University ocean groups and small survey crews keep asking us for a torpedo-shaped autonomous underwater vehicle that two people can run from a small boat, to map harbours, lake beds and the near coast with side-scan sonar. Plan on 40 a year. It has to stay under 40 kg and 2.4 m so it fits a van and can be carried. If one person lets go, the other's grab point must hold the whole weight.

It works at 100 m and runs 8 hours at about 2.5 knots, with 3.5 knots in hand against a tide. Keep roll within 5° at both speeds or the sonar picture suffers. If it stops, it must come up by itself, get a position and call home. Crews use it in the sea and in lakes, and want to retrim, charge and download without opening it. Whatever steers it will get knocked, so it should survive 100 N sideways anywhere on its tip.

Some gear is fixed. There are two sonar arrays, 650 x 44 x 22 mm, one for each side. The Doppler log looks straight down and has an 80 mm flange and a 54 mm body, 42 mm deep. The battery packs are 14.4 V, 95 Wh and 39 x 134 x 56 mm; stay with them, they're under the 100 Wh air-freight line. An acoustic modem, an obstacle sounder and a sound-speed probe go in too. Sensors and packs aside, I'd like each vehicle to cost us no more than €15,000. We're an ordinary marine instrument builder: machining, sheet work, welding and electronics assembly here, and the usual outside firms for castings, forgings, extrusions, mouldings, composites, printing, plating and circuit boards.

The designer's answer:

## Sinking 40 kg on purpose

A vehicle that is nearly neutral weighs what it displaces, so the 40 kg limit is also a limit of 39 litres. Diameter and length follow from what goes inside.

Computer, sonar, modem and the other instruments are rated at about 34 W. At 2.5 knots (1.29 m/s) I take a drag coefficient of 0.6 on the hull's 0.017 m² of frontal area, which gives 9 N, or 11 W of thrust and perhaps 28 W from the batteries. With converter losses and servos I budget 85 W. Seven packs give 665 / 85 = 7.8 h and eight give 760 / 85 = 8.9 h, so there are eight, in four rows of two.

| Choice | Taken | Alternative, and why it loses |
|---|---|---|
| Hull diameter | 147.3 mm | 125 mm: wall and seal ring leave a 111 mm bore, and the pack tray needs 115. 170 mm at the same length: 36 × (170/147.3)² = 48 kg |
| Tubes | drawn aluminium | Wound carbon of the same wall saves 2.8 kg, which goes back in as ballast, and costs more |
| Drive | direct motor, lip seals | A magnetic coupling has no rubbing seal, but needs a thin pressure can and more wet bearings |
| Steering | four separate fins | Two coupled pairs save two servos but can't correct roll |

## A hundred metres in a drawn tube

The sea gives 10 bar; I set proof at 15. The tubes start as 150 x 5 mm stock, turned outside to a 3.65 mm wall, with the bore left as drawn between the end seats. A long tube buckles at E/(4(1−ν²)) × (t/r)³ = 69,000/3.56 × (3.65/71.8)³ = 2.5 MPa. I count on 22 bar as a cautious estimate.

The forward tube (935 mm) holds batteries and sonar, the aft tube (565 mm) the electronics. A 240 mm midsection between them has wall thick enough for Doppler log, mast, modem, probe and charge socket.

Each end of the tubes and the midsection takes a 133 mm spigot with two O-rings of 3.53 mm cord, squeezed to 2.8 mm (21%). Twelve M4 screws sit outside the seals. Sea pressure pushes the joints shut, so the screws carry only handling.

## Turning a shaft in the sea

At 3.5 knots (1.8 m/s) the same coefficient gives 17 N of drag. The motor's 0.42 N m at 2,500 rpm is 110 W, and I estimate 28 N of thrust at 2.1 m/s. The three-bladed propeller is 114 mm across with 80 mm pitch.

The stator is bonded into the aluminium stern cone, which passes its heat to the water. At proof pressure the sea pushes the 8 mm shaft inward with 75 N, and 40 N of thrust adds to that. A collar passes both through the front 608 bearing to a shoulder in the cone. Two lip seals with grease between them run on hard chrome. A printed ring on four stainless struts guards the blades.

## Steering without rolling the sonar

At 3.5 knots the propeller's reaction is about 0.26 N m. With the centre of mass an estimated 6.4 mm below the centre of buoyancy, that rolls the hull asin(0.26 / (36 × 9.81 × 0.0064)) = 6.6°, over the limit. Four separate fins cancel it with about 0.6 N each.

At 1.8 m/s a fin of 0.0067 m² at full angle feels about 13 N. If it stalls, the force acts some 20 mm behind the shaft: 0.26 N m. A standard metal-geared servo, geared 1.5 to 1, is rated at 0.4 N m on the fin. Hard stops at ±35° take a knock before the servo's own stop does.

100 N at the tip bends the 8 mm fin shaft: 100 × 87 / 43 mm³ = 200 MPa at its circlip groove, against 400 MPa yield. Its plain bushes see about 1.5 kN each and bear 5 kN.

At the tip's rear corner the same knock also twists the shaft with 6.4 N m, which brings the groove to √(200² + 3 × 74²) = 238 MPa. Under the shaft's flat the twist makes about 105 MPa, and bare nylon would give way. So an aluminium insert of 276 MPa yield is bonded into each fin from the root. Its wings, 30 mm from end to end and 26 mm high, press on the nylon with 6 × 6,400 / (26 × 30²) = 1.6 MPa. The fin is 16.5 mm thick at the root to cover it.

## Coming up, calling home, being carried

The vehicle is trimmed 0.3 kg light, so it rises when the drive stops. That lifts about 0.3 litre clear of the water, more than the mast's roughly 0.2. The mast stands 177 mm over the hull and carries GNSS, satellite and wireless antennas and lights. Resin and two rigid foam pads fill it, so there is no open air space for the sea to crush.

Fresh water carries 36 × 0.025 = 0.9 kg less. Eight steel weights of 0.17 kg slide on a keel rail outside; for lakes five come off, which leaves it about 0.2 kg light.

Each handle is a spring-steel strip in rubber. Lifted by one, the taut strip pulls its posts inward with about 780 N, or 160 MPa beside its screw holes. Epoxy takes that pull, and a steel band through each post takes the lift.

## Materials and processes at 40 a year

| Pieces | Material | Process, and what it asks |
|---|---|---|
| Tubes, rings, midsection, tail, stern cone | 6061-T6, anodised | turned, openings milled; each end ring's seal bore cut in one chucking with its bond face |
| Nose | acetal | turned; an even 6 mm window for the sounder |
| Fins, mast, fairings, propeller ring | PA12 | powder printed; no moulds to pay off |
| Propeller | phosphor bronze | investment cast; blades that don't overlap let the die part |
| Propeller and fin shafts, mast foot | 316 stainless | turned; shafts ground at bearings and seals |
| Fin gears and pinions | brass | turned, broached, hobbed |
| Servo core | acetal | milled, with all four seats from one datum |
| Trays and deck | 5052-H32 | laser-cut; trays bent |
| Keel rail | 6063-T6 | milled from bar |
| Fin inserts | 6061-T6, anodised | milled from bar, bore broached |
| Handle grips | EPDM on 301 strip | moulded round the strip |

Motor, servos, bearings, seals, bands and sensors are bought.

## Power and leads

Each pack has its own 3 A fuse and diode, so one bad pack doesn't pull down the rest. Converters make 48 V for the motor, 12 V for instruments and 5 V for servos. The main power loom runs along one side of the chassis and the data looms along the other. The array cables lie under fairings. Charging is through a wet-mate socket, and data leaves by the mast's wireless link.

## Building it, and opening it again

The midsection comes first. Both trays hang from it, so the electronics can be run open on the bench. The aft tube slides over its tray, then the tail plugs in; forward tube, bow and nose follow. The servos come out forward as one module, and each fin comes off with one screw.

## Against the brief

- **Length:** met, 2,159 mm against 2,400.
- **Mass:** met as drawn, about 36 kg from displacement against 40; to be summed again with the drop weight. The handles stand 973 mm apart. At 753 mm the forward one would carry about 27 kg, an uneven share and over the 25 kg usual for one person; here it carries 27 × 753 / 973 = 21 kg.
- **One grab point holds all:** to be tested, on each handle in turn.
- **100 m:** to be tested at 15 bar. The shaft's lip seals are rated at just that, so they have no margin at proof, and their wear life is unknown. Before release their maker must confirm that rating for the proof test, or a higher-rated seal goes in, and an endurance run at 10 bar and 2,500 rpm must set how often they are changed.
- **8 h, both speeds, roll:** to be tested; all rest on estimated drag.
- **100 N on the fin's tip:** met over the shaft, to be tested at the rear corner. There the insert holds by the sums above, and the closest part is the brass gear: 6.4 N m puts 6,400 / (9 × 2.4 × 1.2 − 2.7) = 276 MPa on its flat, the 2.7 being lost to the gear screw's hole and dimple, against a yield of some 310 MPa. Fin, shaft, gear and stop get the same knock.
- **Comes up by itself:** met while dry, missed with a leak. More than 0.3 litre of leakage sinks it in the sea, and about 0.2 litre in a lake; probes warn at about 0.15 litre in the level forward tube. It needs a drop weight that lets go when a probe gets wet or power fails, with a pin, pulled at launch, that holds it while the vehicle is switched off ashore; its mass, its catch and the catch's lead through the hull are yet to be worked out, and the hull may have to grow to float it.
- **Position and messages:** to be tested; the two patch antennas sit close together.
- **Retrim, charge and download closed:** met; the rail's weights, the wet-mate socket and the wireless link all work from outside.
- **Fixed gear:** met for arrays and packs at the sizes given (two packs take 78 mm of the tray's 84), and modem, sounder and probe have their places. The Doppler log's fit isn't shown: its 54 mm body has no clearance in the midsection's 54 mm bore, which must be opened to suit the body's tolerance.
- **€15,000:** not costed; the pieces drawn and the parts bought have to be priced at 40 a year before release. Drawn tube, standard servos, lip seals and printed shells serve it.

One more weak spot: only labels tell apart the two servo plugs within each pair of fins. Swapped, they reverse the steering or the diving, so the two need housings that can't be exchanged before the vehicle is released.

The model that follows doesn't have the drop weight yet, and that holds up its release.

design.py (build123d, millimetres) builds the pieces and their assembly, and ends with product, the parts list, where each made piece names the folder of its shop programs. Its other words: bodies: what moves as one, the first standing still; joins: how the copies of a body hold; joints: a tree, each at 0 in the pose drawn; stops: copies that meet at the end of a range; couples: gears, screws, belts and cables; order: each copy with the way it comes from, and how far; show: about six seconds of the product at work; stands: false if it is held, hung or bolted down; carries: the load of its use; yearly: how many are made in a year; spec: the ratings, loads, sizes and flows of such a product; drives: what moves each axis; balances: it walks, flies, swims or balances; harnesses: wires and cables with their ends, holds and runs, cut to length. Part 1 of 4:

FILE: design.py
"""Man-portable survey AUV: one ducted propeller, four independent fins. y runs aft from the nose tip, +x is port."""

import math

from build123d import *


# Turned outlines are lists of (radius, station); a third number is the radius of the arc that ends there, + bulging outward.
# Angles round the hull count from the top toward port.

# ---------------------------------------------------------------- hull
HULL_R = 147.3 / 2
TUBE_BORE_R, TUBE_SEAT_R = 70, 70.75  # the bore stays as drawn, and the seats clean up its ovality
RATED_DEPTH_M = 100  # 10 bar, proved at 15; the forward tube buckles at 22 bar at the least
FIN_TIP_R = 143
AXIS_Z = FIN_TIP_R
BOW_Y, MID_Y, AFT_Y, TAIL_Y, STERN_Y, END_Y = 140, 1075, 1315, 1880, 2040, 2159
FORWARD_L, MID_L, AFT_L = MID_Y - BOW_Y, AFT_Y - MID_Y, TAIL_Y - AFT_Y
QUARTERS = (0, 90, 180, 270)
DIAGONALS = (45, 135, 225, 315)
PITCH = {3: 0.5, 4: 0.7, 5: 0.8, 6: 1, 10: 1, 16: 1.5, 22: 1}
CLEAR = {3: 3.4, 3.5: 3.8, 4: 4.5, 5: 5.5}
CSK_HEAD = 2.24  # ISO 10642 head, in diameters
EDGE_BREAK = 0.3  # on the rims of the pry notches, and of the spot faces and pockets in midsection and tail housing
BORE_PLAY, JOURNAL_TIGHT = 0.015, 0.006  # bearing seats: the outer rings slide in H7, the inner ones are pressed on k5

# Hull joint: a stepped spigot, 133 H8/f7, whose O-rings pass clear under the screw holes
SEAL_R, LAND_R, SPIGOT_L, LAND_L, SPIGOT_PLAY = 66.5, 67.5, 33, 13, 0.04
HULL_CORD, GROOVE_W, GROOVE_R, GROOVES = 3.53, 4.2, 63.7, (18, 25.5)  # squeezed 21%, the groove 83% full
SPIGOT = [(LAND_R - SPIGOT_PLAY, 0), (LAND_R - SPIGOT_PLAY, LAND_L - 1), (SEAL_R - SPIGOT_PLAY, LAND_L),
          (SEAL_R - SPIGOT_PLAY, SPIGOT_L - 1), (SEAL_R - 0.6, SPIGOT_L)]
SOCKET = [(LAND_R + 0.4, 0), (LAND_R, 1), (LAND_R, LAND_L), (SEAL_R, LAND_L + 3.5)]
JOINT_ANGLES, JOINT_SCREW_S, JOINT_HEAD_R, JOINT_THREAD = range(0, 360, 30), 7, HULL_R - 0.2, 7.2
PRY_ANGLES, PRY_NOTCH, PRY_R = (105, 285), (14, 4.763), 70  # two screwdrivers twisted in these notches part a joint
# Each end ring is bonded against the shoulder of its seat, with pins through the screw holes; its 15 degree ramp lifts the chassis into the seal bore
END_RING_L, RAMP_L, BOND_GAP = 66, 13, 0.15
END_RING_OUT = [(TUBE_SEAT_R - BOND_GAP, 0), (TUBE_SEAT_R - BOND_GAP, END_RING_L - 1), (TUBE_SEAT_R - 0.25, END_RING_L)]
END_RING_IN = [*SOCKET, (SEAL_R, END_RING_L - RAMP_L), (TUBE_BORE_R - 0.1, END_RING_L)]
COUPLER_BORE_R, CHASSIS_PCR, CHASSIS_ANGLES, CHASSIS_THREAD = 55.5, 59.5, (90, 160, 200, 270), 8.5
COUPLER_OUT = [*[(r, -s) for r, s in SPIGOT[:0:-1]], *SPIGOT[1:]]
COUPLER_IN = [(COUPLER_BORE_R + 0.5, -SPIGOT_L), (COUPLER_BORE_R, 0.5 - SPIGOT_L), (COUPLER_BORE_R, SPIGOT_L - 0.5), (COUPLER_BORE_R + 0.5, SPIGOT_L)]

# Sealed openings: a 2 mm O-ring, squeezed 22%, hugs the stud against which the sea presses it
RECESS_OVER, RECESS_DEPTH = 5.5, 1.55
SMALL_PORT, LARGE_PORT, SMALL_FACE_D, SMALL_FACE_R = 10, 16, 21, 72.5
STUD_IN, TRANSDUCER_IN, SOUNDER_IN, ELBOW_IN, DOPPLER_IN = 18, 14, 16, 13, 42  # how far each unit reaches in from its seat
PLAIN_PORT, FITTING_NUT = 10.1, (14, 3)  # right-angle fittings pass a plain hole, pointing aft, and take a nut inside, with threadlocker

# Nose and front bulkhead
FLANGE_T, PILOT_R, PILOT_L = 5, 40, 4
NOSE_L, NOSE_TIP_R = BOW_Y - FLANGE_T, 36
NOSE_SIDE_R = ((NOSE_L - NOSE_TIP_R) ** 2 + HULL_R**2 - NOSE_TIP_R**2) / (2 * (HULL_R - NOSE_TIP_R))
NOSE_BLEND = math.asin((NOSE_L - NOSE_TIP_R) / (NOSE_SIDE_R - NOSE_TIP_R))
NOSE_OUT = [(0, 0), (NOSE_TIP_R * math.cos(NOSE_BLEND), NOSE_TIP_R * (1 - math.sin(NOSE_BLEND)), NOSE_TIP_R), (HULL_R, NOSE_L, NOSE_SIDE_R)]
# The nose floods. Its tip is the sounder's window: an even shell, half a wave thick at 200 kHz
NOSE_WINDOW_T, NOSE_ROOM_Y = 6, 60
NOSE_WINDOW_R = NOSE_TIP_R - NOSE_WINDOW_T
NOSE_IN = [(0, NOSE_WINDOW_T), (NOSE_WINDOW_R * math.cos(NOSE_BLEND), NOSE_TIP_R - NOSE_WINDOW_R * math.sin(NOSE_BLEND), NOSE_WINDOW_R),
           (PILOT_R, NOSE_ROOM_Y), (PILOT_R, NOSE_L - 1), (PILOT_R + 1, NOSE_L)]
NOSE_PCR, NOSE_ANGLES, NOSE_POCKET_D, NOSE_MOUTH_Y = 56, (-20, 100, 220), 14, 78
NOSE_SEAT_Y, NOSE_THREAD, NOSE_DRAIN_Y, NOSE_DRAIN_D, NOSE_VENT_Y, NOSE_VENT_D = 95, 12, 120, 6, 70, 4
BULKHEAD_FACE, BULKHEAD_WEB = -FLANGE_T - PILOT_L, 2
BULKHEAD_OUT = [(PILOT_R - 0.8, BULKHEAD_FACE), (PILOT_R - 0.1, BULKHEAD_FACE + 0.7), (PILOT_R - 0.1, -FLANGE_T), (HULL_R, -FLANGE_T), (HULL_R, 0), *SPIGOT]
BULKHEAD_IN = [(0, BULKHEAD_FACE), (0, BULKHEAD_WEB), (47, BULKHEAD_WEB), (50, BULKHEAD_WEB + 3), (50, 10), (56, 16), (56, SPIGOT_L - 1), (57, SPIGOT_L)]

# Round ports
PORT_Y, PORT_ANGLES, PORT_D, PORT_PCR, PORT_SCREWS, PORT_THREAD = 445, (0, 60, -60), 38, 14, 8, 5.8
PORT_FACE_R, PORT_HOLE_D, SEAT_T, SEAT_IN, COVER_T = 71.1, 34, 4.4, 4.3, 3
PORT_SEAT_OUT = [(PORT_HOLE_D / 2 - 0.6, -SEAT_IN), (PORT_HOLE_D / 2 - BOND_GAP, 0.5 - SEAT_IN), (PORT_HOLE_D / 2 - BOND_GAP, 0), (PORT_D / 2, 0), (PORT_D / 2, SEAT_T)]
PORT_COVER_OUT = [(LARGE_PORT / 2 - 0.6, -4), (LARGE_PORT / 2 - 0.1, -3.5), (LARGE_PORT / 2 - 0.1, 0), (PORT_D / 2, 0), (PORT_D / 2, COVER_T - 1),
                  (PORT_D / 2 - 1, COVER_T), (8, COVER_T), (6.5, COVER_T + 1.5)]

# Midsection: openings as (angle, station from its front)
MID_BORE_R, MID_AFT_BORE_R, MID_STEP = 58, 61, 164
MID_FRONT_IN = [*SOCKET, (SEAL_R, SPIGOT_L), (MID_BORE_R, SPIGOT_L)]
MID_REAR_IN = [(MID_BORE_R, MID_STEP), (MID_AFT_BORE_R, MID_STEP + 3), (MID_AFT_BORE_R, MID_L - SPIGOT_L), *[(r, MID_L - s) for r, s in MID_FRONT_IN[-2::-1]]]
MAST_AT, MODEM_AT, SPARE_AT, CHARGE_AT, PROBE_AT = (0, 58), (0, 138), (-55, 71), (-55, 110), (45, 108)
DOPPLER_AT, DEPTH_AT, ANODE_AT, VACUUM_AT, SWITCH_AT = (180, 115), (180, 182), (180, 52), (135, 55), (135, 185)
MODEM_BASE_D, MODEM_FACE_R = 50, 69
# The charge socket's square body is sunk 3 mm into a pocket that stops it turning, and a second nut locks the first
CHARGE_BODY, CHARGE_AXIS, CHARGE_FACE_R, CHARGE_CORNER = (22, 24, 28), 17, 69.5, 3.5
CHARGE_POCKET = [side + 0.2 for side in CHARGE_BODY[:2]]
DOPPLER_D, DOPPLER_FACE_R, DOPPLER_BORE, DOPPLER_THREAD = 80, 61, 54, 6
DOPPLER_HOLES = [(s * 35 * math.cos(math.radians(a)), 35 * math.sin(math.radians(a))) for s in (1, -1) for a in (-35, 0, 35)]
NUT_FLAT_R, NUT_FLAT_CORNER = 59, 9.525
NUT_FLATS = [(angle, width, station + width / 2 + 4) for (angle, station), width in ((MAST_AT, 32), (CHARGE_AT, 18), (PROBE_AT, 18))]  # angle, width, length
ANODE_THREAD, TAIL_ANODE_AT = 8, (180, 13)  # the anodes' seats are left bare, as are those of the stern screws, which bond the cone to the tail

# Guard of the sound-speed probe, about the probe's stud
GUARD_W, GUARD_TOP_R, GUARD_FOOT_Y, GUARD_FOOT_R, GUARD_END_Y, GUARD_WALL, GUARD_THREAD_R = 34, 100, -22, 78, 84, 3.5, 64.5
GUARD_HOLES = [*[(PORT_PCR * math.sin(math.radians(a)), GUARD_FOOT_Y - PORT_PCR * math.cos(math.radians(a))) for a in (-45, 0, 45)], (0, 70)]

# Mast, about its foot's axis and from the top of the foot's flange
MAST_H, MAST_CHORD, MAST_T, MAST_NOSE = 176, 58, 24, -17
CAP_H, CAP_CHORD, CAP_T, CAP_NOSE, CAP_BLEND, LID_T = 27, 88, 42, -21, 6, 6
FOOT_T, FOOT_SPIGOT_D, FOOT_SPIGOT_L, FOOT_STUD_L, FOOT_PLAIN_L, FOOT_BORE, FOOT_PIN_Y, FOOT_PIN_DEPTH = 4, 17, 28, 22, 8, 9, 14.5, 5.5
MAST_FOOT_OUT = [(7, -FOOT_STUD_L), (7.98, 1 - FOOT_STUD_L), (7.98, 0), (PORT_D / 2, 0), (PORT_D / 2, FOOT_T - 0.8),
                 (PORT_D / 2 - 0.8, FOOT_T), (FOOT_SPIGOT_D / 2, FOOT_T), (FOOT_SPIGOT_D / 2, FOOT_T + FOOT_SPIGOT_L - 1), (FOOT_SPIGOT_D / 2 - 1, FOOT_T + FOOT_SPIGOT_L)]
FOOT_RELIEF = (6.9, -FOOT_PLAIN_L - 3.15, -FOOT_PLAIN_L)
WINDOW_W, WINDOW_H, WINDOW_T, WINDOW_Y, WINDOW_Z, WINDOW_X = 14, 30, 3, 2, 108, 8.8
LENS_D, LENS_Z, LENS_SEATS, MAST_DIMPLE = 9, 92, (-13, 36), (9, -9, 88)
LENS_OUT = [(LENS_D / 2 - BOND_GAP, 0), (LENS_D / 2 - BOND_GAP, 3.5), (0, 6, 5.2)]
# The antennas are ordered tuned in a potted sample of this mast. Rigid foam keeps the resin off the patches' faces
PATCH_Z, SAT_PATCH, GNSS_PATCH = 156, (1, 25, 4), (33, 20, 10)  # station, side, height
LID_PLUG, SAT_PAD_T, GNSS_PAD_T = 4, 6, 4
DIPOLE_D, DIPOLE_L, DIPOLE_Y, DIPOLE_Z = 4, 34, 30, 114  # shortened by the root of 2 for the resin
LIGHT_BOARD, LIGHT_BOARD_Y, LIGHT_BOARD_Z, BOARD_T, LED_H = (15, 52), -1.5, 100, 1.6, 1.1
LIGHT_ARM, LIGHT_BORE = (28, 7), 6  # the board's arm carries the aft light up to its lens

# Side-scan arrays and their feed-throughs
ARRAY_ANGLES, ARRAY_Y, ARRAY_L, ARRAY_W, ARRAY_R, ARRAY_H = (102, -102), 670, 650, 44, 80, 22
BRACKET_YS, BRACKET_L, BRACKET_W, BRACKET_HOLE_X, ARRAY_GRIP = (-220, 0, 220), 110, 38, 13, 9.5
FEED_Y, FEED_FACE_R, FEED_HOLE_D, FEED_D, FEED_T, FEED_IN = 226, 72.3, 18, 23, 3.2, 5.3
FEED_SEAT_OUT = [(FEED_HOLE_D / 2 - 0.6, -FEED_IN), (FEED_HOLE_D / 2 - BOND_GAP, 0.5 - FEED_IN), (FEED_HOLE_D / 2 - BOND_GAP, 0), (FEED_D / 2, 0), (FEED_D / 2, FEED_T)]
ELBOW_AXIS, ELBOW_L, ELBOW_W, ARRAY_NOSE = 12, 34, 12, ARRAY_Y - ARRAY_L / 2 - FEED_Y
# The array's cable lies in a bow under the fairing: 2.8 mm shorter it still reaches, and 2.8 longer it bends at 25.
# Brackets and fairing foot are bonded from one jig, pinned in the feed seat
CABLE_SLACK, FAIRING_FOOT_L = 3, 20
FAIRING_TOP_R, FAIRING_START, FAIRING_KNEE, FAIRING_WALL, FAIRING_SCREW_Y = 99, 18, 70, 2.7, ARRAY_NOSE - 11
BRACKET_HOLES = [(BRACKET_HOLE_X, 0), (-BRACKET_HOLE_X, 0)]

# Handles, about the hull's axis under the middle of the grip
HANDLE_YS, BAND_SPAN, BAND_W, BAND_T, BAND_LIFT, BAND_BEND_R = (634, 1607), 225, 12, 0.8, 3, 3
BAND_WORM_ANGLE = 145  # clear of the keel rail and the arrays
GRIP_R, GRIP_RISE, GRIP_T, GRIP_W, GRIP_END_W, GRIP_END, GRIP_SCREW_ANGLE = 290, 36, 6, 19, 16, 109, 20
GRIP_CENTRE_Z = HULL_R + GRIP_RISE - GRIP_R
GRIP_DIMPLE, GRIP_DIMPLE_Y = (3, 1.9), 25
CORE_T, CORE_W, CORE_ANGLE = 0.76, 12, 21.2
# Lifted by one handle, the taut core pulls each post inward with 780 N: 55 MPa of shear in its M5 screw, 65 on the thread's mouth,
# and 1.2 MPa in the epoxy under the post, which is bonded to the anodised tube before painting. The band takes the lift and keeps the bond from peeling.
POST_IN, POST_TOE, POST_TOE_H, POST_TOE_ANGLE, POST_BOSS_D = 88, 137, 4, 27, 10
POST_SEAT, POST_STEP, POST_THREAD, POST_SLOT = -GRIP_T / 2 - 0.4, 12.5, 10.5, (BAND_W + 4, 3.175)

# Keel weight under the aft tube
KEEL_Y, KEEL_BAR, KEEL_R, KEEL_HOLE_Y, SHOE_L = 1424, (20, 96, 8), HULL_R + 8, 41, 24

# Keel rail under the forward tube: its weights slide to level the vehicle, and come off for fresh water
RAIL_Y, RAIL_L, RAIL_W, RAIL_R, RAIL_LIP, RAIL_SLOT = 190, 870, 12, HULL_R + 8.4, 1.6, (7.5, 4.2)
RAIL_RELIEFS, RAIL_RELIEF_W, RAIL_RELIEF_R = [HANDLE_YS[0] + s * BAND_SPAN / 2 - RAIL_Y for s in (-1, 1)], 14.287, HULL_R + 1.2  # the handle's bands pass under it
TRIM_BAR, TRIM_GROOVE, TRIM_GROOVE_W, TRIM_NUT = (40, 40, 15), 3.5, RAIL_W + 0.7, (7, 2.2)
TRIM_YS = [712 + (TRIM_BAR[1] + 1) * k for k in range(8)]  # level and 0.3 kg light at sea; in fresh water three stay on, about station 540

# ---------------------------------------------------------------- tail
TAPER_Y, TAPER_R, CONE_ANGLE, CONE_END_Y = 1905, 340, 23, 2108
CONE_Y = TAPER_Y + TAPER_R * math.sin(math.radians(CONE_ANGLE))


def tail_r(y):
    """The hull's radius on the tail: an arc that runs into a cone."""
    run = min(y, CONE_Y) - TAPER_Y
    return HULL_R - TAPER_R + math.sqrt(TAPER_R**2 - run**2) - max(y - CONE_Y, 0) * math.tan(math.radians(CONE_ANGLE))


TAIL_L = STERN_Y - TAIL_Y
TAIL_BORE_R, GEAR_ROOM_R, SERVO_ROOM_R, SHELF_Y, GEAR_WALL_Y, SHELF_PCR, SHELF_THREAD = 56, 49.5, 42.5, 1945, 2000, 52.6, 8
STERN_SEAL_R, STERN_LAND_R, STERN_SPIGOT_L, STERN_GROOVES, STERN_GROOVE_W, STERN_GROOVE_R = 39, 40, 27, (-24.5, -19), 2.7, 37.45
STERN_SCREW_S, STERN_HEAD_R, STERN_POCKET_D, STERN_THREAD = 6.5, 43.5, 8.4, 8
TAIL_OUT = [*[(r, -s) for r, s in SPIGOT[::-1]], (HULL_R, 0), (HULL_R, TAPER_Y - TAIL_Y), (tail_r(CONE_Y), CONE_Y - TAIL_Y, TAPER_R), (tail_r(STERN_Y), TAIL_L)]
TAIL_FRONT_IN = [(TAIL_BORE_R + 1.5, -SPIGOT_L), (TAIL_BORE_R + 0.5, 1 - SPIGOT_L), (TAIL_BORE_R + 0.5, SHELF_Y - TAIL_Y - 7), (TAIL_BORE_R, SHELF_Y - TAIL_Y - 5),
                 (TAIL_BORE_R, SHELF_Y - TAIL_Y), (GEAR_ROOM_R, SHELF_Y - TAIL_Y), (GEAR_ROOM_R, GEAR_WALL_Y - TAIL_Y),
                 (SERVO_ROOM_R, GEAR_WALL_Y - TAIL_Y), (SERVO_ROOM_R, GEAR_WALL_Y - TAIL_Y + 1), (STERN_SEAL_R, GEAR_WALL_Y - TAIL_Y + 4)]
TAIL_REAR_IN = [(STERN_SEAL_R, TAIL_L - 14), (STERN_LAND_R, TAIL_L - 11), (STERN_LAND_R, TAIL_L - 0.5), (STERN_LAND_R + 0.5, TAIL_L)]

# Propeller drive, in stations from the stern joint
STATOR_D, STATOR_L, STATOR_SEAT, ROTOR_BORE, ROTOR_D, WINDING_R, WINDING_L = 50, 14, 12, 26, 33.8, 21, 6.5
SHAFT_D, BEARING_D, BEARING_W, FRONT_BEARING, REAR_BEARING = 8, 22, 7, 21, 39  # 608 bearings, clearance C3
BEARING_SEAT_R, JOURNAL_R = (BEARING_D + BORE_PLAY) / 2, (SHAFT_D + JOURNAL_TIGHT) / 2
CLIP_S = REAR_BEARING + BEARING_W
CLIP_GROOVE = (11.5, CLIP_S, CLIP_S + 1.1)  # DIN 472, 22 x 1
LIP_D, LIP_W, SPACER_L = 24, 7, 4  # the bearings pass clear through the seals' bore and over their tracks
LIP_SEALS = (CLIP_S + 3, CLIP_S + 3 + LIP_W + SPACER_L)
CONE_L = CONE_END_Y - STERN_Y
STERN_OUT = [(STERN_SEAL_R - 0.6, -STERN_SPIGOT_L), (STERN_SEAL_R - 0.03, 1 - STERN_SPIGOT_L), (STERN_SEAL_R - 0.03, -11), (STERN_LAND_R - 0.03, -10),
             (STERN_LAND_R - 0.03, 0), (tail_r(STERN_Y), 0), (tail_r(CONE_END_Y), CONE_L)]
MOTOR_BORE = [(STATOR_D / 2 + 1, -STERN_SPIGOT_L), (STATOR_D / 2 + 0.03, 2 - STERN_SPIGOT_L), (STATOR_D / 2 + 0.03, STATOR_SEAT), (24.2, STATOR_SEAT), (24.2, 18), (9.5, 18)]
BEARING_BORE = [(9.5, FRONT_BEARING), (BEARING_SEAT_R, FRONT_BEARING), (BEARING_SEAT_R, LIP_SEALS[0] - 0.5), (BEARING_D / 2 + 0.2, LIP_SEALS[0]),
                (LIP_D / 2, LIP_SEALS[0]), (LIP_D / 2, CONE_L - 1), (LIP_D / 2 + 0.4, CONE_L)]
HUB_S, PROP_S, PROP_HUB_L, STUD_L = -3, CONE_L + 0.6, 28, 11  # the hub's face runs close to the cone, and flings silt away from the outer seal
# The nut, tightened to 2.5 N m, clamps the floor of the hub's bore on the shaft's shoulder at 105 MPa. The pin lies 1 mm clear in its slot and passes only torque.
PROP_END, PROP_BORE_L, PROP_M, PROP_STUD_HOLE = PROP_S + PROP_HUB_L, 20, 5, 5.2
SHOULDER_S = PROP_S + PROP_BORE_L
SHANK_R, CHROME_UM, TRACK = 3.985, 50, (LIP_SEALS[0] - 1, CONE_L)  # the seals' track is ground under size, and hard chromed (65 HRC) up to the shank's
TRACK_R = SHANK_R - CHROME_UM / 1000
PROP_SHAFT_OUT = [(2.3, HUB_S - STUD_L), (3, HUB_S - STUD_L + 0.7), (3, HUB_S + 1), (3.5, HUB_S + 1), (SHANK_R, HUB_S + 2), (SHANK_R, FRONT_BEARING - 1), (JOURNAL_R, FRONT_BEARING - 0.5),
                  (JOURNAL_R, FRONT_BEARING + BEARING_W), (5.5, FRONT_BEARING + BEARING_W), (5.5, REAR_BEARING), (JOURNAL_R, REAR_BEARING), (JOURNAL_R, CLIP_S),
                  (TRACK_R, TRACK[0]), (TRACK_R, TRACK[1]), (SHANK_R, PROP_S), (SHANK_R, SHOULDER_S - 0.7), (3.8, SHOULDER_S), (PROP_M / 2, SHOULDER_S),
                  (PROP_M / 2, PROP_END + STUD_L - 0.6), (PROP_M / 2 - 0.6, PROP_END + STUD_L)]
SHAFT_RELIEFS = [(2.3, HUB_S - 1, HUB_S + 1), (1.95, PROP_END - 1.5, PROP_END + 0.5)]
KEY_W, KEY_L, KEY_S, KEY_FLOOR, KEYWAY_W, KEYWAY_TOP = 2, 10, 8, 2.8, 2.06, 5  # DIN 6885, hub D10
ROTOR_HUB_OUT = [(12.4, HUB_S), (ROTOR_BORE / 2 - 0.02, HUB_S + 0.6), (ROTOR_BORE / 2 - 0.02, STATOR_SEAT), (14.5, STATOR_SEAT), (14.5, STATOR_SEAT + 2), (5.8, STATOR_SEAT + 2), (5.8, FRONT_BEARING)]
SPACER_R, SPACER_BORE_R = LIP_D / 2 - 0.1, 8
PIN_D, PIN_HOLE, PIN_L, PIN_SLOT, PIN_SLOT_DEPTH, PIN_S = 3, 2.98, 16, (20, 3.2), 5, PROP_S + 2.5

# Propeller: blade rows of (radius, chord, thickness along the shaft)
BLADES, PROP_PITCH, BLADE_Z, BLADE_EDGE, PROP_HUB_R = 3, 80, 12, 1.4, 15
BLADE_ROWS = [(10, 20, 7), (20, 28, 4.8), (32, 34, 3.5), (44, 33, 2.7), (52, 25, 2.2), (57, 11, 1.8)]
PROP_HUB_OUT = [(PROP_HUB_R, 0), (PROP_HUB_R, 22), (9, PROP_HUB_L)]

# Propeller ring and its struts
RING_Y, RING_R, RING_SLOPE, THROAT_R, RING_LIP = 2095, 72, 7, 60.5, 2.5
RING_L = END_Y - RING_Y
STRUT_T, STRUT_W, STRUT_FOOT, STRUT_HOLE_X, STRUT_BEND_R = 3.42, 7, (22, 10), 6.5, 3.5  # 120 MPa under 150 N sideways on the ring
STRUT_Y, STRUT_SEAT_R, STRUT_KNEE, STRUT_THREAD, STRUT_POCKET = 1986, 61, 16, 6.3, (25, 7, 3.175)
PAD_RISE, PAD_S = 0.4, 21
STRUT_PEAK = (RING_Y + RING_LIP - STRUT_Y, RING_R + PAD_RISE - STRUT_SEAT_R)
STRUT_RISE = math.degrees(math.atan2(STRUT_PEAK[1], STRUT_PEAK[0] - STRUT_KNEE))
STRUT_TURNS = (STRUT_RISE, -STRUT_RISE - RING_SLOPE)
KNEE_SETBACK, PEAK_SETBACK = (r * math.tan(math.radians(abs(a)) / 2) for r, a in zip((STRUT_BEND_R + STRUT_T, STRUT_BEND_R), STRUT_TURNS))
STRUT_RUNS = (STRUT_KNEE - KNEE_SETBACK, math.dist((STRUT_KNEE, 0), STRUT_PEAK) - KNEE_SETBACK - PEAK_SETBACK, PAD_S - PEAK_SETBACK)

# Fins, about their shafts; heights count from the hull's axis
FIN_Y, FIN_RANGE, FIN_TRAIL = 1985, 30, 64
FIN_ROWS = [(50, -44, 18), (FIN_TIP_R, -7, 9)]  # height, leading edge, thickness
FIN_ROOT_R, FIN_ROOT_SLOPE, FIN_SCREW_R, FIN_SCREW_X = 65.5, 12, 80, 7.3
# 100 N at the tip's rear corner twists the shaft with 6.4 N m: 105 MPa under its flat, which the insert takes and passes to the nylon at 1.6 MPa.
FIN_INSERT = [(1.5, -14), (5.4, -3), (5.4, 3), (1.5, 16)]  # one side of its plan
# The shaft is cold-drawn bar of 400 MPa yield; 100 N on the fin's tip gives 200 MPa at the circlip groove.
# That load puts 1.5 kN on each of the two plain bushes, which bear 5 kN.
FIN_SHAFT_D, FIN_JOURNAL_R, FIN_SHAFT_FROM, FIN_SHAFT_TO, FIN_FLAT = 8, 3.985, 32, 92, 3.2
BUSH_D, BUSH_L, BUSH_FLANGE, BUSH_T, FIN_BUSHES, FIN_SHIM, FIN_SEAL = 10, 5.5, 15, 1, (44, 54), (14, 0.5), (18, 5, 57)  # ISO 3547 bushes
GEAR_TOP, FIN_CLIP_R = FIN_BUSHES[0] - BUSH_T - 0.1, FIN_BUSHES[1] + BUSH_T + FIN_SHIM[1]
FIN_FLATS, GEAR_DIMPLE = ((FIN_SHAFT_FROM, GEAR_TOP), (70, FIN_SHAFT_TO)), (3.175, 2)
FIN_CLIP_GROOVE = (3.8, FIN_CLIP_R, FIN_CLIP_R + 0.9)  # DIN 471, 8 x 0.8
FIN_SHAFT_OUT = [(2.9, FIN_SHAFT_FROM), (FIN_JOURNAL_R, FIN_SHAFT_FROM + 1.5), (FIN_JOURNAL_R, FIN_SHAFT_TO - 1.2), (3.5, FIN_SHAFT_TO)]
CARTRIDGE_M, CARTRIDGE_D, CARTRIDGE_SEAT, CARTRIDGE_TOP, SPANNER_X, SPANNER_HOLE = 22, 31, 59, 62, 11.5, (2.5, 1.5)
CARTRIDGE_OUT = [(CARTRIDGE_M / 2 - 0.7, FIN_BUSHES[0]), (CARTRIDGE_M / 2, FIN_BUSHES[0] + 0.7), (CARTRIDGE_M / 2, CARTRIDGE_SEAT), (CARTRIDGE_D / 2, CARTRIDGE_SEAT),
                 (CARTRIDGE_D / 2, CARTRIDGE_TOP - 1), (CARTRIDGE_D / 2 - 2.3, CARTRIDGE_TOP)]
CARTRIDGE_RELIEF = (CARTRIDGE_M / 2 - 0.7, CARTRIDGE_SEAT - RECESS_DEPTH - 2, CARTRIDGE_SEAT - RECESS_DEPTH)
CARTRIDGE_IN = [(BUSH_D / 2 + 0.7, FIN_BUSHES[0]), (BUSH_D / 2, FIN_BUSHES[0] + 0.7), (BUSH_D / 2, FIN_BUSHES[1] - 0.7), (BUSH_D / 2 + 0.7, FIN_BUSHES[1]),
                (BUSH_FLANGE / 2 + 0.5, FIN_BUSHES[1]), (BUSH_FLANGE / 2 + 0.5, FIN_SEAL[2]), (FIN_SEAL[0] / 2, FIN_SEAL[2]),
                (FIN_SEAL[0] / 2, CARTRIDGE_TOP - 0.5), (FIN_SEAL[0] / 2 + 0.3, CARTRIDGE_TOP)]

# Fin drives: four standard servos in a pinwheel, each geared 1.5 to 1
MODULE, PINION_TEETH, GEAR_TEETH, BACKLASH = 1, 20, 30, 0.09
SERVO_X, SERVO_Y, SERVO_Z = 20, FIN_Y - 15, 19.2  # milled seats, two dowels and the plate's pilot hold the 25 mm centres within 0.15
SERVO_L, SERVO_W, SERVO_UP, SERVO_DOWN, SERVO_AXIS, SERVO_EARS, SERVO_EAR_T = 40.4, 20, 10, 26.7, 10.1, 54.5, 2.5
SERVO_MID = SERVO_AXIS - SERVO_L / 2
SERVO_HOLES = [(SERVO_MID + x, y) for x in (-24.75, 24.75) for y in (-5, 5)]
SERVO_SCREWS = [(x, y - 0.4) for x, y in SERVO_HOLES]  # off centre in the ears, so that they keep the case against the core's spine
SERVO_LEAD_Z, LEAD_SLOT_X = SERVO_Z - SERVO_DOWN + 4, SERVO_X - 2
SPLINE_TEETH, SPLINE_D, SPLINE_ROOT, SPLINE_FROM, SPLINE_TO, SPLINE_PLAY = 25, 5.9, 5.3, 12, 15.4, 0.02
PINION_W, GEAR_FROM, GEAR_W, GEAR_HUB_R, GEAR_SCREW_R = 5, 31.5, 5, 8.5, 38.4
# A knocked fin turns its servo back until the arm on its gear meets the gear room's rear wall, 53 degrees into the servo's 90.
# 100 N on the trailing edge is then 450 N on the wall and 80 MPa on the hub's flats, and none of it passes the teeth.
FIN_STOP, STOP_T, STOP_SEAT, STOP_EYE_R, STOP_TIP_R, HUB_FLATS = 35, 2.66, 40.1, 12, 5, 12
STOP_REACH = (GEAR_WALL_Y - FIN_Y - STOP_TIP_R) / math.sin(math.radians(FIN_STOP))
GEAR_TIP_R, PINION_TIP_R = MODULE * (GEAR_TEETH / 2 + 1), MODULE * (PINION_TEETH / 2 + 1)
FIN_GEAR_OUT = [(GEAR_TIP_R, GEAR_FROM), (GEAR_TIP_R, GEAR_FROM + GEAR_W), (GEAR_HUB_R, GEAR_FROM + GEAR_W), (GEAR_HUB_R, GEAR_TOP)]
GEAR_FLAT, GEAR_MOUTH = FIN_FLAT + 0.03, [(3.1, GEAR_TOP - 1.3), (4.4, GEAR_TOP)]
MESH_ANGLE = math.degrees(math.atan2(SERVO_Y - FIN_Y, SERVO_X))
PINION_PHASE = MESH_ANGLE * (1 + GEAR_TEETH / PINION_TEETH) + 180 + 180 / PINION_TEETH
PLATE_T, PLATE_R, PLATE_BORE, KEY_HOLE, CORE_BORE, CORE_SCREW = 3.42, TAIL_BORE_R - 0.03, 19, 10, 15, (13, 6.5)
LEAD_HOLE, GROMMET_BORE, GROMMET_D, GROMMET_LIP, GROMMET_ROOM = 12, 9, 16, 1.5, (17, 2)
CORE_HALF, CORE_SPINE, CORE_L, CORE_DOWELS, LEAD_SLOT = SERVO_X + SERVO_W / 2, SERVO_X - SERVO_W / 2, 63, ((13, 13), (-13, -13)), 5
CORE_POCKET = [SERVO_Y - SHELF_Y - SERVO_MID + s * (SERVO_L / 2 + 0.08) for s in (-1, 1)]
CORE_REBATE, CORE_PILOT, SERVO_PILOT_L, CORE_PILOT_L, CORE_DOWEL_L = CORE_SPINE - 0.3, 2.7, 8.5, 11, 6
PILLAR_L, PILLAR_PCR, TAIL_BOARD_R, TAIL_BOARD_HOLE = 40, 45, 52, 30

# ---------------------------------------------------------------- chassis; heights count from the hull's axis
FRAME_R, FRAME_T, FRAME_THREAD = SEAL_R - 0.2, 9.53, 10
FRAME_CHAMFER, DECK_THREAD = 1.5, 7
# With its tube off, a tray hangs on its root frame by four M4 screws through the walls: 27 N m from the batteries is 500 N on each.
ROOT_R, ROOT_FLAT_X, ROOT_EAR, WALL_SCREW_ZS, WALL_NUT_HOLE = SEAL_R - 1, 56, 11, (9.5, -18), 5.4
# Each wall runs on into the coupling ring as an ear, which leaves 8.5 from the clinch nuts to any edge.
# The frame's slot clears the scatter of cut and bends; a shim on each side, picked from sheet of 0.3 to 0.91, fills what is left.
WALL_EAR, WALL_EAR_Z, WALL_SCREW_HOLE = (WALL_SCREW_ZS[0] - WALL_SCREW_ZS[1], 17), sum(WALL_SCREW_ZS) / 2, 4.8
SHIM_T, ROOT_CORNER = 0.61, 3.5
TRAY_WINDOW, TRAY_WINDOW_Z, TRAY_WINDOW_PITCH = (68, 28), -11, 88
SHEET_T, SHEET_R, TRAY_W, TRAY_Z, TRAY_TOP, DECK_W, DECK_Z = 1.9, 2.5, 88, -40, 21, 108, 22
FLOOR_Z, DECK_TOP, TRAY_SCREW_X, DECK_SCREW_X, CLINCH_HOLE = TRAY_Z + SHEET_T, DECK_Z + SHEET_T, 10, 50, 4.2
FORWARD_FRAMES = (BOW_Y + 41, 392, 712, MID_Y - SPIGOT_L - FRAME_T)
AFT_FRAMES = (AFT_Y + SPIGOT_L, TAIL_Y - 41 - FRAME_T)
PACK_PITCH, PACK_X, PACK_LEAD, BATTERY_YS = 154, 20, 21, (557, 877)
BATTERY_BOARD, POWER_BOARD, POWER_Y, BOARD_INSET, STANDOFF_L = (64, 92), (76, 140), 1608, 4.5, 8
LEAK_BOARD, LEAK_BOARD_Z, LEAK_BOARD_R, LEAK_LEAD_HOLES = (52, 24), -54, FRAME_R - 0.5, ((26, 214), (26, 1819))
LUG_L, LUG_T = 9, 4
UNITS = {  # bought boxes with a lug at each end: width, length, height, and the middle of each underside
    "Battery pack": ((39, 134, 56), [(x, y + s * PACK_PITCH / 2, FLOOR_Z) for y in BATTERY_YS for s in (-1, 1) for x in (-PACK_X, PACK_X)]),
    "Sonar processor": ((76, 130, 56), [(0, 317, FLOOR_Z)]),
    "Compass": ((30, 34, 14), [(-17, 220, FLOOR_Z)]),  # in the bow, 190 mm from the nearest pack
    "Desiccant": ((44, 50, 16), [(0, 668, DECK_TOP)]),
    "Radio unit": ((30, 66, 33), [(-16, 992, DECK_TOP)]),
    "Acoustic modem": ((30, 66, 33), [(16, 992, DECK_TOP)]),
    "Computer": ((72, 110, 72), [(0, 1455, FLOOR_Z)]),
    "Drive converter": ((70, 44, 22), [(0, 1714, FLOOR_Z)]),
    "Motor driver": ((72, 52, 24), [(0, 1783, FLOOR_Z)]),
}
FORE, AFT, UP = (0, -1, 0), (0, 1, 0), (0, 0, 1)
PLUGS = {"JST PH 2": (5.8, 4.5, 4.5), "JST PH 3": (7.8, 4.5, 4.5), "JST PH 4": (9.8, 4.5, 4.5), "JST PH 5": (11.8, 4.5, 4.5), "JST PH 6": (13.8, 4.5, 4.5),
         "JST GH 4": (6.2, 4.2, 3), "JST XH 5": (14.8, 5.7, 5), "JST VH 2": (7.9, 8.5, 7), "JST VH 3": (11.9, 8.5, 7), "XT60": (15.5, 8.2, 8)}
SMA_JACK = (6.35, 8)  # the jacks stand proud and 15.5 or more apart, with room for a spanner on each plug's nut
SOCKETS = {  # plug, the face that it is on, and its place there: across, and up or along
    "Sonar processor": {"port": ("JST PH 2", UP, 24, -55), "starboard": ("JST PH 2", UP, -24, -55), "sounder": ("JST PH 4", FORE, 0, 46),
                        "compass": ("JST PH 4", FORE, -20, 40), "link": ("JST PH 6", UP, -26, 0)},
    "Compass": {"link": ("JST PH 4", UP, 0, -8)},
    "Radio unit": {"link": ("JST PH 6", AFT, -6, 8.5), "light": ("JST PH 2", AFT, -1, 27),
                   "satellite": ("SMA", AFT, 10, 25), "gnss": ("SMA", AFT, -9, 19), "wlan": ("SMA", AFT, 10, 9.5)},
    "Acoustic modem": {"link": ("JST PH 4", AFT, 0, 8), "transducer": ("JST PH 2", AFT, 0, 22)},
    "Computer": {"sonar": ("JST PH 6", FORE, -26, 56), "radio": ("JST PH 6", FORE, -12, 65), "modem": ("JST PH 4", FORE, 10, 65), "probe": ("JST PH 4", FORE, 26, 65),
                 "bank 1": ("JST GH 4", FORE, -26, 42), "bank 2": ("JST GH 4", FORE, -8, 46),  # a family of their own, so that no SMBus lead can meet 12 V
                 "doppler": ("JST PH 4", FORE, 0, 22), "depth": ("JST PH 4", FORE, -20, 14), "power": ("JST XH 5", AFT, 0, 50),
                 "tail": ("JST PH 3", AFT, -26, 65), "driver": ("JST PH 3", AFT, -26, 52), "fan": ("JST PH 2", UP, 0, 45)},
    "Drive converter": {"in": ("XT60", UP, 18, -13), "out": ("JST VH 2", UP, 18, 13)},
    "Motor driver": {"supply": ("JST VH 2", UP, 18, -17), "link": ("JST PH 3", UP, -22, -17), "phases": ("JST VH 3", UP, 14, 16), "hall": ("JST PH 5", UP, -14, 16)},
}
FAN_S, FAN_T, FAN_PITCH = 40, 10, 32
LANE_X, TIE_SLOT, TRAY_TIE_Z = 39, (2.5, 6), TRAY_TOP - 5
BOW_TIES, DECK_TIES, TRAY_TIES = (230, 350), (420, 490, 630, 740, 850, 960, 1015), (1385, 1500, 1590, 1700, 1795)
SONAR_TIE, DECK_TIE_X, DECK_TIE_SLOT = 216, 4, (4, 6)


# ================================================================ places
def radial(angle, y, r=0):
    """A place on a hull piece: z points outward, y aft."""
    return Pos(0, y, 0) * Rot(0, angle, 0) * Pos(0, 0, r)


def facing(way, y, x=0, z=0):
    """A place whose z points aft (way 1) or forward (way -1)."""
    return Pos(x, y, z) * Rot(-90 * way, 0, 0)


def clock(r, angles):
    return [(r * math.sin(math.radians(a)), r * math.cos(math.radians(a))) for a in angles]


def corners(size):
    return [(i * (size[0] / 2 - BOARD_INSET), j * (size[1] / 2 - BOARD_INSET)) for i in (-1, 1) for j in (-1, 1)]


def joint_ring(y, r):
    return [radial(a, y, r) for a in JOINT_ANGLES]


def lug_holes(z, frames):
    """The units' screws on the sheet at height z between these frames."""
    return [(x, y + s * (size[1] / 2 + 5)) for size, spots in UNITS.values() for x, y, level in spots for s in (-1, 1) if level == z and frames[0] < y < frames[-1]]


def pry_notches(*stations):
    return [radial(a, y, PRY_R) for y in stations for a in PRY_ANGLES]


def tray_windows(frames):
    """Stations, from the tray's front, of the windows that lighten its walls."""
    length = frames[-1] + FRAME_T - frames[0]
    count = int((length - 50) // TRAY_WINDOW_PITCH)
    return [length / 2 + TRAY_WINDOW_PITCH * (k - (count - 1) / 2) for k in range(count)]


def frame_holes(x, frames):
    return [(s * x, y + FRAME_T / 2) for y in frames for s in (-1, 1)]


def grip_screw(side, lift):
    return Pos(0, 0, GRIP_CENTRE_Z) * Rot(-side * GRIP_SCREW_ANGLE, 0, 0) * Pos(0, 0, GRIP_R + lift)


PORT_HOLES = clock(PORT_PCR, range(0, 360, 360 // PORT_SCREWS))
BATTERY_STANDOFFS = [(x, y + v) for y in BATTERY_YS for x, v in corners(BATTERY_BOARD)]
POWER_STANDOFFS = [(x, POWER_Y + v) for x, v in corners(POWER_BOARD)]
PACK_LEADS = [(x, y + s * (PACK_PITCH / 2 - PACK_LEAD)) for y in BATTERY_YS for s in (-1, 1) for x in (-PACK_X, PACK_X)]
LEAK_HOLES = [(x, z - LEAK_BOARD_Z) for x, z in clock(CHASSIS_PCR, CHASSIS_ANGLES[1:3])]
POST_SLOPE = Pos(0, POST_TOE, HULL_R + POST_TOE_H) * Rot(-POST_TOE_ANGLE, 0, 0)
FIN_ROOT = Pos(0, 0, FIN_ROOT_R) * Rot(-FIN_ROOT_SLOPE, 0, 0)
RING_PAD = Pos(0, RING_LIP, RING_R + PAD_RISE) * Rot(-RING_SLOPE, 0, 0) * Pos(0, PAD_S, 0)
SERVO_PLACE = Pos(SERVO_X, SERVO_Y - SHELF_Y, SERVO_Z) * Rot(0, 0, -90)
NOSE_VENT = radial(NOSE_ANGLES[0], NOSE_VENT_Y, NOSE_PCR - NOSE_POCKET_D / 2 + 0.5)
CORE_HOLES = [Rot(0, 0, a) * Pos(*CORE_SCREW, PLATE_T) for a in QUARTERS]
ROOT_FRAMES = (FORWARD_FRAMES[-1], AFT_FRAMES[0])
TRAY_THREADS, DECK_THREADS = ([facing(1, z, s * x, FRAME_T / 2) for s in (1, -1)] for x, z in ((TRAY_SCREW_X, TRAY_Z), (DECK_SCREW_X, DECK_Z)))
WALL_SCREWS = [Pos(s * ROOT_FLAT_X, z, FRAME_T / 2) * Rot(0, 90 * s, 0) for s in (1, -1) for z in WALL_SCREW_ZS]
WINDOW_SEATS = [Plane((s * WINDOW_X, WINDOW_Y, WINDOW_Z), AFT, (s, 0, 0)) for s in (1, -1)]
LENSES = [facing(way, y, 0, LENS_Z) for way, y in zip((-1, 1), LENS_SEATS)]
IN_MAST = {"Light board": Plane((-BOARD_T / 2, LIGHT_BOARD_Y, LIGHT_BOARD_Z), AFT, (1, 0, 0)).location, "Mast lid": Pos(0, 0, MAST_H - LID_T),
           "Satellite antenna": Pos(0, SAT_PATCH[0], PATCH_Z), "GNSS antenna": Pos(0, GNSS_PATCH[0], PATCH_Z), "WLAN antenna": Pos(0, DIPOLE_Y, DIPOLE_Z),
           "Satellite pad": Pos(0, SAT_PATCH[0], PATCH_Z + SAT_PATCH[2]), "GNSS pad": Pos(0, GNSS_PATCH[0], PATCH_Z + GNSS_PATCH[2])}
ON, UNDER = (Align.CENTER, Align.CENTER, Align.MIN), (Align.CENTER, Align.CENTER, Align.MAX)


# ================================================================ sketches and features
def half_section(outside, inside=None, plane=Plane.XZ):
    """The sketch of a turned piece, between its outer and inner outlines."""
    inside = inside or [(0, outside[0][1]), (0, outside[-1][1])]
    with BuildSketch(plane) as section:
        with BuildLine():
            for outline in (outside, inside):
                for a, b in zip(outline, outline[1:]):
                    if len(b) == 3:
                        RadiusArc(a[:2], b[:2], -b[2])
                    else:
                        Line(a[:2], b)
            for k in (0, -1):
                if outside[k][:2] != inside[k][:2]:
                    Line(outside[k][:2], inside[k][:2])
        make_face()
    return section.sketch


def straight(r, start, end):
    return [(r, start), (r, end)]


def recessed_bore(d, start, end):
    """An inner outline: a bore with the O-ring's recess at its far end."""
    return [*straight(d / 2, start, end - RECESS_DEPTH), *straight((d + RECESS_OVER) / 2, end - RECESS_DEPTH, end)]


def foil(z, nose, chord, thick, edge):
    """A symmetric NACA section at height z with a blunt trailing edge."""
    def half(u):
        return 5 * (thick - 0.3 * edge) * (0.2969 * math.sqrt(u) - 0.126 * u - 0.3516 * u**2 + 0.2843 * u**3 - 0.1036 * u**4) + u * edge / 2
    side = [(half(u), nose + u * chord) for u in ((k / 8) ** 2 for k in range(1, 9))]
    with BuildSketch(Plane.XY.offset(z)) as section:
        with BuildLine():
            points = [*side[::-1], (0, nose), *[(-x, y) for x, y in side]]
            add(Edge.make_spline([Vector(p) for p in points], parameters=list(range(len(points)))))
            Line(points[-1], points[0])
        make_face()
    return section.sketch

def gear_outline(teeth, z):
    """Involute teeth of 20 degrees, the first on +x."""
    pitch_r, pressure = MODULE * teeth / 2, math.radians(20)
    base_r, root_r, tip_r = pitch_r * math.cos(pressure), pitch_r - 1.25 * MODULE, pitch_r + MODULE

    def flank(r, tooth, side):
        roll = math.acos(min(base_r / r, 1))
        half = (math.pi * MODULE / 2 - BACKLASH) / (2 * pitch_r) + math.tan(pressure) - pressure - math.tan(roll) + roll
        angle = 2 * math.pi * tooth / teeth + side * half
        return r * math.cos(angle), r * math.sin(angle)
    with BuildSketch(Plane.XY.offset(z)) as outline:
        with BuildLine():
            for k in range(teeth):
                for side in (-1, 1):
                    Line(flank(root_r, k, side), flank(base_r, k, side))
                    ThreePointArc(*[flank(r, k, side) for r in (base_r, pitch_r, tip_r)])
                ThreePointArc(*[flank(tip_r, k, side) for side in (-1, 0, 1)])
                Line(flank(root_r, k, 1), flank(root_r, k + 1, -1))
        make_face()
    return outline.sketch


def spline_points(play=0):
    """The servo's 25-tooth output spline."""
    radii = [(SPLINE_D / 2 + play, SPLINE_ROOT / 2 + play)[k % 2] for k in range(2 * SPLINE_TEETH)]
    return [(r * math.cos(math.pi * k / SPLINE_TEETH), r * math.sin(math.pi * k / SPLINE_TEETH)) for k, r in enumerate(radii)]


def hexagon(flats, z=0):
    with BuildSketch(Plane.XY.offset(z)) as outline:
        RegularPolygon(flats / 2, 6, major_radius=False)
    return outline.sketch


def bore(d, depth):
    Cylinder(d / 2, depth, align=UNDER, mode=Mode.SUBTRACT)


def spot_face(d, height=20):
    Cylinder(d / 2, height, align=ON, mode=Mode.SUBTRACT)


def pilot_depth(m, thread):
    return thread + 1.6 * PITCH[m]


def tapped(m, thread):
    """A blind thread with its drilled run-out."""
    bore(m, thread)
    bore(m - PITCH[m], pilot_depth(m, thread))


def countersunk(m, depth):
    head = CSK_HEAD * m / 2
    bore(CLEAR[m], depth)
    with Locations((0, 0, 1)):
        Cone(m / 2, head + 1, head + 1 - m / 2, align=UNDER, mode=Mode.SUBTRACT)


def sealed_opening(d, face_d, depth=25):
    spot_face(face_d)
    bore(d + RECESS_OVER, RECESS_DEPTH)
    bore(d, depth)


def groove(r, start, end, to_r, axis=Axis.Z):
    revolve(half_section(straight(to_r, start, end), straight(r, start, end), Plane.XZ if axis == Axis.Z else Plane.XY), axis, mode=Mode.SUBTRACT)


def cut_pry_notches(*stations):
    with BuildSketch(*pry_notches(*stations)) as notches:
        SlotOverall(*PRY_NOTCH)
    extrude(notches.sketch, HULL_R - PRY_R + 1, mode=Mode.SUBTRACT)


def anode_seat():
    spot_face(SMALL_FACE_D)
    tapped(4, ANODE_THREAD)


def saddle():
    """Cuts the hull's curve into a piece that sits on it."""
    Cylinder(HULL_R, 600, rotation=(90, 0, 0), mode=Mode.SUBTRACT)


# ================================================================ hull
def make_nose():
    with BuildPart() as nose:
        revolve(half_section(NOSE_OUT, NOSE_IN, Plane.XY), Axis.Y)
        with Locations(*[facing(-1, NOSE_SEAT_Y, x, z) for x, z in clock(NOSE_PCR, NOSE_ANGLES)]):
            spot_face(NOSE_POCKET_D, NOSE_SEAT_Y)
            bore(CLEAR[5], NOSE_L)
        with Locations(*[radial(a, NOSE_MOUTH_Y, NOSE_PCR) for a in NOSE_ANGLES]):  # blunts each pocket's feather edge
            Box(NOSE_POCKET_D, NOSE_MOUTH_Y, NOSE_POCKET_D, align=(Align.CENTER, Align.MAX, Align.MIN), mode=Mode.SUBTRACT)
        with Locations(radial(180, NOSE_DRAIN_Y, HULL_R)):
            bore(NOSE_DRAIN_D, 40)
        with Locations(NOSE_VENT):
            bore(NOSE_VENT_D, 12)  # lets out the air that would blind the sounder
    return nose.part


def make_bulkhead():
    with BuildPart() as bulkhead:
        revolve(half_section(BULKHEAD_OUT, BULKHEAD_IN, Plane.XY), Axis.Y)
        for s in GROOVES:
            groove(GROOVE_R, s, s + GROOVE_W, LAND_R, Axis.Y)
        with Locations(*joint_ring(JOINT_SCREW_S, LAND_R)):
            tapped(4, JOINT_THREAD)
        with Locations(*[facing(-1, -FLANGE_T, x, z) for x, z in clock(NOSE_PCR, NOSE_ANGLES)]):
            tapped(5, NOSE_THREAD)
        with Locations(facing(-1, BULKHEAD_FACE)):
            sealed_opening(LARGE_PORT, PORT_D)
        cut_pry_notches(0)
    return bulkhead.part


def make_tube(length):
    with BuildPart() as tube:
        inside = [*straight(TUBE_SEAT_R, 0, END_RING_L), *straight(TUBE_BORE_R, END_RING_L, length - END_RING_L), *straight(TUBE_SEAT_R, length - END_RING_L, length)]
        revolve(half_section(straight(HULL_R, 0, length), inside, Plane.XY), Axis.Y)
        with Locations(*joint_ring(JOINT_SCREW_S, JOINT_HEAD_R), *joint_ring(length - JOINT_SCREW_S, JOINT_HEAD_R)):
            countersunk(4, 6)
    return tube.part


def make_forward_tube():
    with BuildPart() as tube:
        add(make_tube(FORWARD_L))
        with Locations(*[radial(a, PORT_Y - BOW_Y, PORT_FACE_R) for a in PORT_ANGLES]):
            spot_face(PORT_D + 0.4)
            bore(PORT_HOLE_D, 8)
        with Locations(*[radial(a, FEED_Y - BOW_Y, FEED_FACE_R) for a in ARRAY_ANGLES]):
            spot_face(FEED_D + 0.4)
            bore(FEED_HOLE_D, 8)
    return tube.part


def make_aft_tube():
    return make_tube(AFT_L)


def make_end_ring():
    with BuildPart() as ring:
        revolve(half_section(END_RING_OUT, END_RING_IN, Plane.XY), Axis.Y)
        with Locations(*joint_ring(JOINT_SCREW_S, TUBE_SEAT_R)):
            bore(CLEAR[4], 5)
    return ring.part


def make_coupling_ring():
    with BuildPart() as ring:
        revolve(half_section(COUPLER_OUT, COUPLER_IN, Plane.XY), Axis.Y)
        for s in GROOVES:
            groove(GROOVE_R, s, s + GROOVE_W, LAND_R, Axis.Y)
            groove(GROOVE_R, -s - GROOVE_W, -s, LAND_R, Axis.Y)
        with Locations(*joint_ring(JOINT_SCREW_S, LAND_R), *joint_ring(-JOINT_SCREW_S, LAND_R)):
            tapped(4, JOINT_THREAD)
        with Locations(*[facing(1, SPIGOT_L, x, z) for x, z in clock(CHASSIS_PCR, CHASSIS_ANGLES)]):
            tapped(4, CHASSIS_THREAD)
    return ring.part


def make_midsection():
    with BuildPart() as mid:
        revolve(half_section(straight(HULL_R, 0, MID_L), MID_FRONT_IN + MID_REAR_IN, Plane.XY), Axis.Y)
        for angle, width, length in NUT_FLATS:
            with BuildSketch(Rot(0, angle, 0) * Plane.XZ.location):
                with Locations((0, NUT_FLAT_R - NUT_FLAT_CORNER)):
                    SlotCenterToCenter(width, 2 * NUT_FLAT_CORNER)
            extrude(amount=-length, mode=Mode.SUBTRACT)
        cut_pry_notches(0, MID_L)
        with Locations(*joint_ring(JOINT_SCREW_S, JOINT_HEAD_R), *joint_ring(MID_L - JOINT_SCREW_S, JOINT_HEAD_R)):
            countersunk(4, 8)
        with Locations(radial(*MAST_AT, PORT_FACE_R), radial(*SPARE_AT, PORT_FACE_R)):
            sealed_opening(LARGE_PORT, PORT_D + 0.4)
        with Locations(radial(*MAST_AT, PORT_FACE_R) * Pos(0, FOOT_PIN_Y)):
            bore(PIN_HOLE, FOOT_PIN_DEPTH)
        with Locations(*[radial(*SPARE_AT, PORT_FACE_R) * Pos(*p) for p in PORT_HOLES]):
            tapped(3, PORT_THREAD)
        with Locations(radial(*MODEM_AT, MODEM_FACE_R)):
            sealed_opening(LARGE_PORT, MODEM_BASE_D + 1)
        for d, ports in ((PLAIN_PORT, (PROBE_AT,)), (SMALL_PORT, (DEPTH_AT, VACUUM_AT, SWITCH_AT))):
            with Locations(*[radial(*at, SMALL_FACE_R) for at in ports]):
                sealed_opening(d, SMALL_FACE_D)
        with BuildSketch(radial(*CHARGE_AT, CHARGE_FACE_R)):
            RectangleRounded(*CHARGE_POCKET, CHARGE_CORNER)
        extrude(amount=HULL_R - CHARGE_FACE_R + 1, mode=Mode.SUBTRACT)
        with Locations(radial(*CHARGE_AT, CHARGE_FACE_R)):
            sealed_opening(PLAIN_PORT, SMALL_FACE_D)
        with Locations(*[radial(*PROBE_AT, HULL_R) * Pos(*p) for p in GUARD_HOLES]):
            tapped(3, HULL_R - GUARD_THREAD_R)
        with Locations(radial(*DOPPLER_AT, DOPPLER_FACE_R)):
            sealed_opening(DOPPLER_BORE, DOPPLER_D + 1)
            with Locations(*DOPPLER_HOLES):
                tapped(3, DOPPLER_THREAD)
        with Locations(radial(*ANODE_AT, SMALL_FACE_R)):
            anode_seat()
    return mid.part


def make_port_seat():
    with BuildPart() as seat:
        revolve(half_section(PORT_SEAT_OUT, recessed_bore(LARGE_PORT, -SEAT_IN, SEAT_T)))
        with Locations(*[(x, y, SEAT_T) for x, y in PORT_HOLES]):
            tapped(3, PORT_THREAD)
    return seat.part


def make_port_cover():
    with BuildPart() as cover:
        revolve(half_section(PORT_COVER_OUT))
        with Locations(*[(x, y, COVER_T) for x, y in PORT_HOLES]):
            countersunk(3, COVER_T)
    return cover.part


def make_feed_seat():
    with BuildPart() as seat:
        revolve(half_section(FEED_SEAT_OUT, recessed_bore(PLAIN_PORT, -FEED_IN, FEED_T)))
    return seat.part


# ================================================================ fittings on the hull
def make_mast_foot():
    with BuildPart() as foot:
        revolve(half_section(MAST_FOOT_OUT, straight(FOOT_BORE / 2, -FOOT_STUD_L, FOOT_T + FOOT_SPIGOT_L)))
        groove(*FOOT_RELIEF, LARGE_PORT)
        with Locations((0, FOOT_PIN_Y, FOOT_T)):
            bore(PIN_D + 0.03, FOOT_T)
    return foot.part


def make_mast_room():
    """The room in the mast for antennas, lights and leads"""
    with BuildPart() as room:
        with BuildSketch(Plane.XY.offset(FOOT_SPIGOT_L)):  # cable shaft
            with Locations((0, 6)):
                SlotOverall(26, 12, rotation=90)
            with Locations((0, DIPOLE_Y - 6)):
                SlotOverall(14.6, 6, rotation=90)
        extrude(amount=PATCH_Z - FOOT_SPIGOT_L)
        with BuildSketch(Plane.XY.offset(PATCH_Z)):  # antenna pockets
            for y, side, _ in (SAT_PATCH, GNSS_PATCH):
                with Locations((0, y)):
                    RectangleRounded(side + 1, side + 2, 1)
        extrude(amount=MAST_H - LID_T - PATCH_Z)
        with Locations((0, LIGHT_BOARD_Y, PATCH_Z)):  # slot for the light board
            Box(BOARD_T + 0.3, LIGHT_BOARD[0], PATCH_Z - LIGHT_BOARD_Z + LIGHT_BOARD[1] / 2, align=UNDER)
        floor = LENS_Z - LIGHT_ARM[1] / 2 - 0.5
        with Locations((-BOARD_T / 2 - 0.15, LIGHT_BOARD_Y - LIGHT_BOARD[0] / 2, floor)):  # and for its arm and the two red lights
            Box(BOARD_T + LED_H + 0.5, LIGHT_BOARD[0] + LIGHT_ARM[0] + 0.4, MAST_H - LID_T - floor, align=Align.MIN)
        with BuildSketch(*WINDOW_SEATS):
            RectangleRounded(WINDOW_W - 4, WINDOW_H - 4, 1)
        extrude(amount=-WINDOW_X)
        with Locations(*LENSES):
            Cylinder(LIGHT_BORE / 2, 7, align=UNDER)
    return room.part
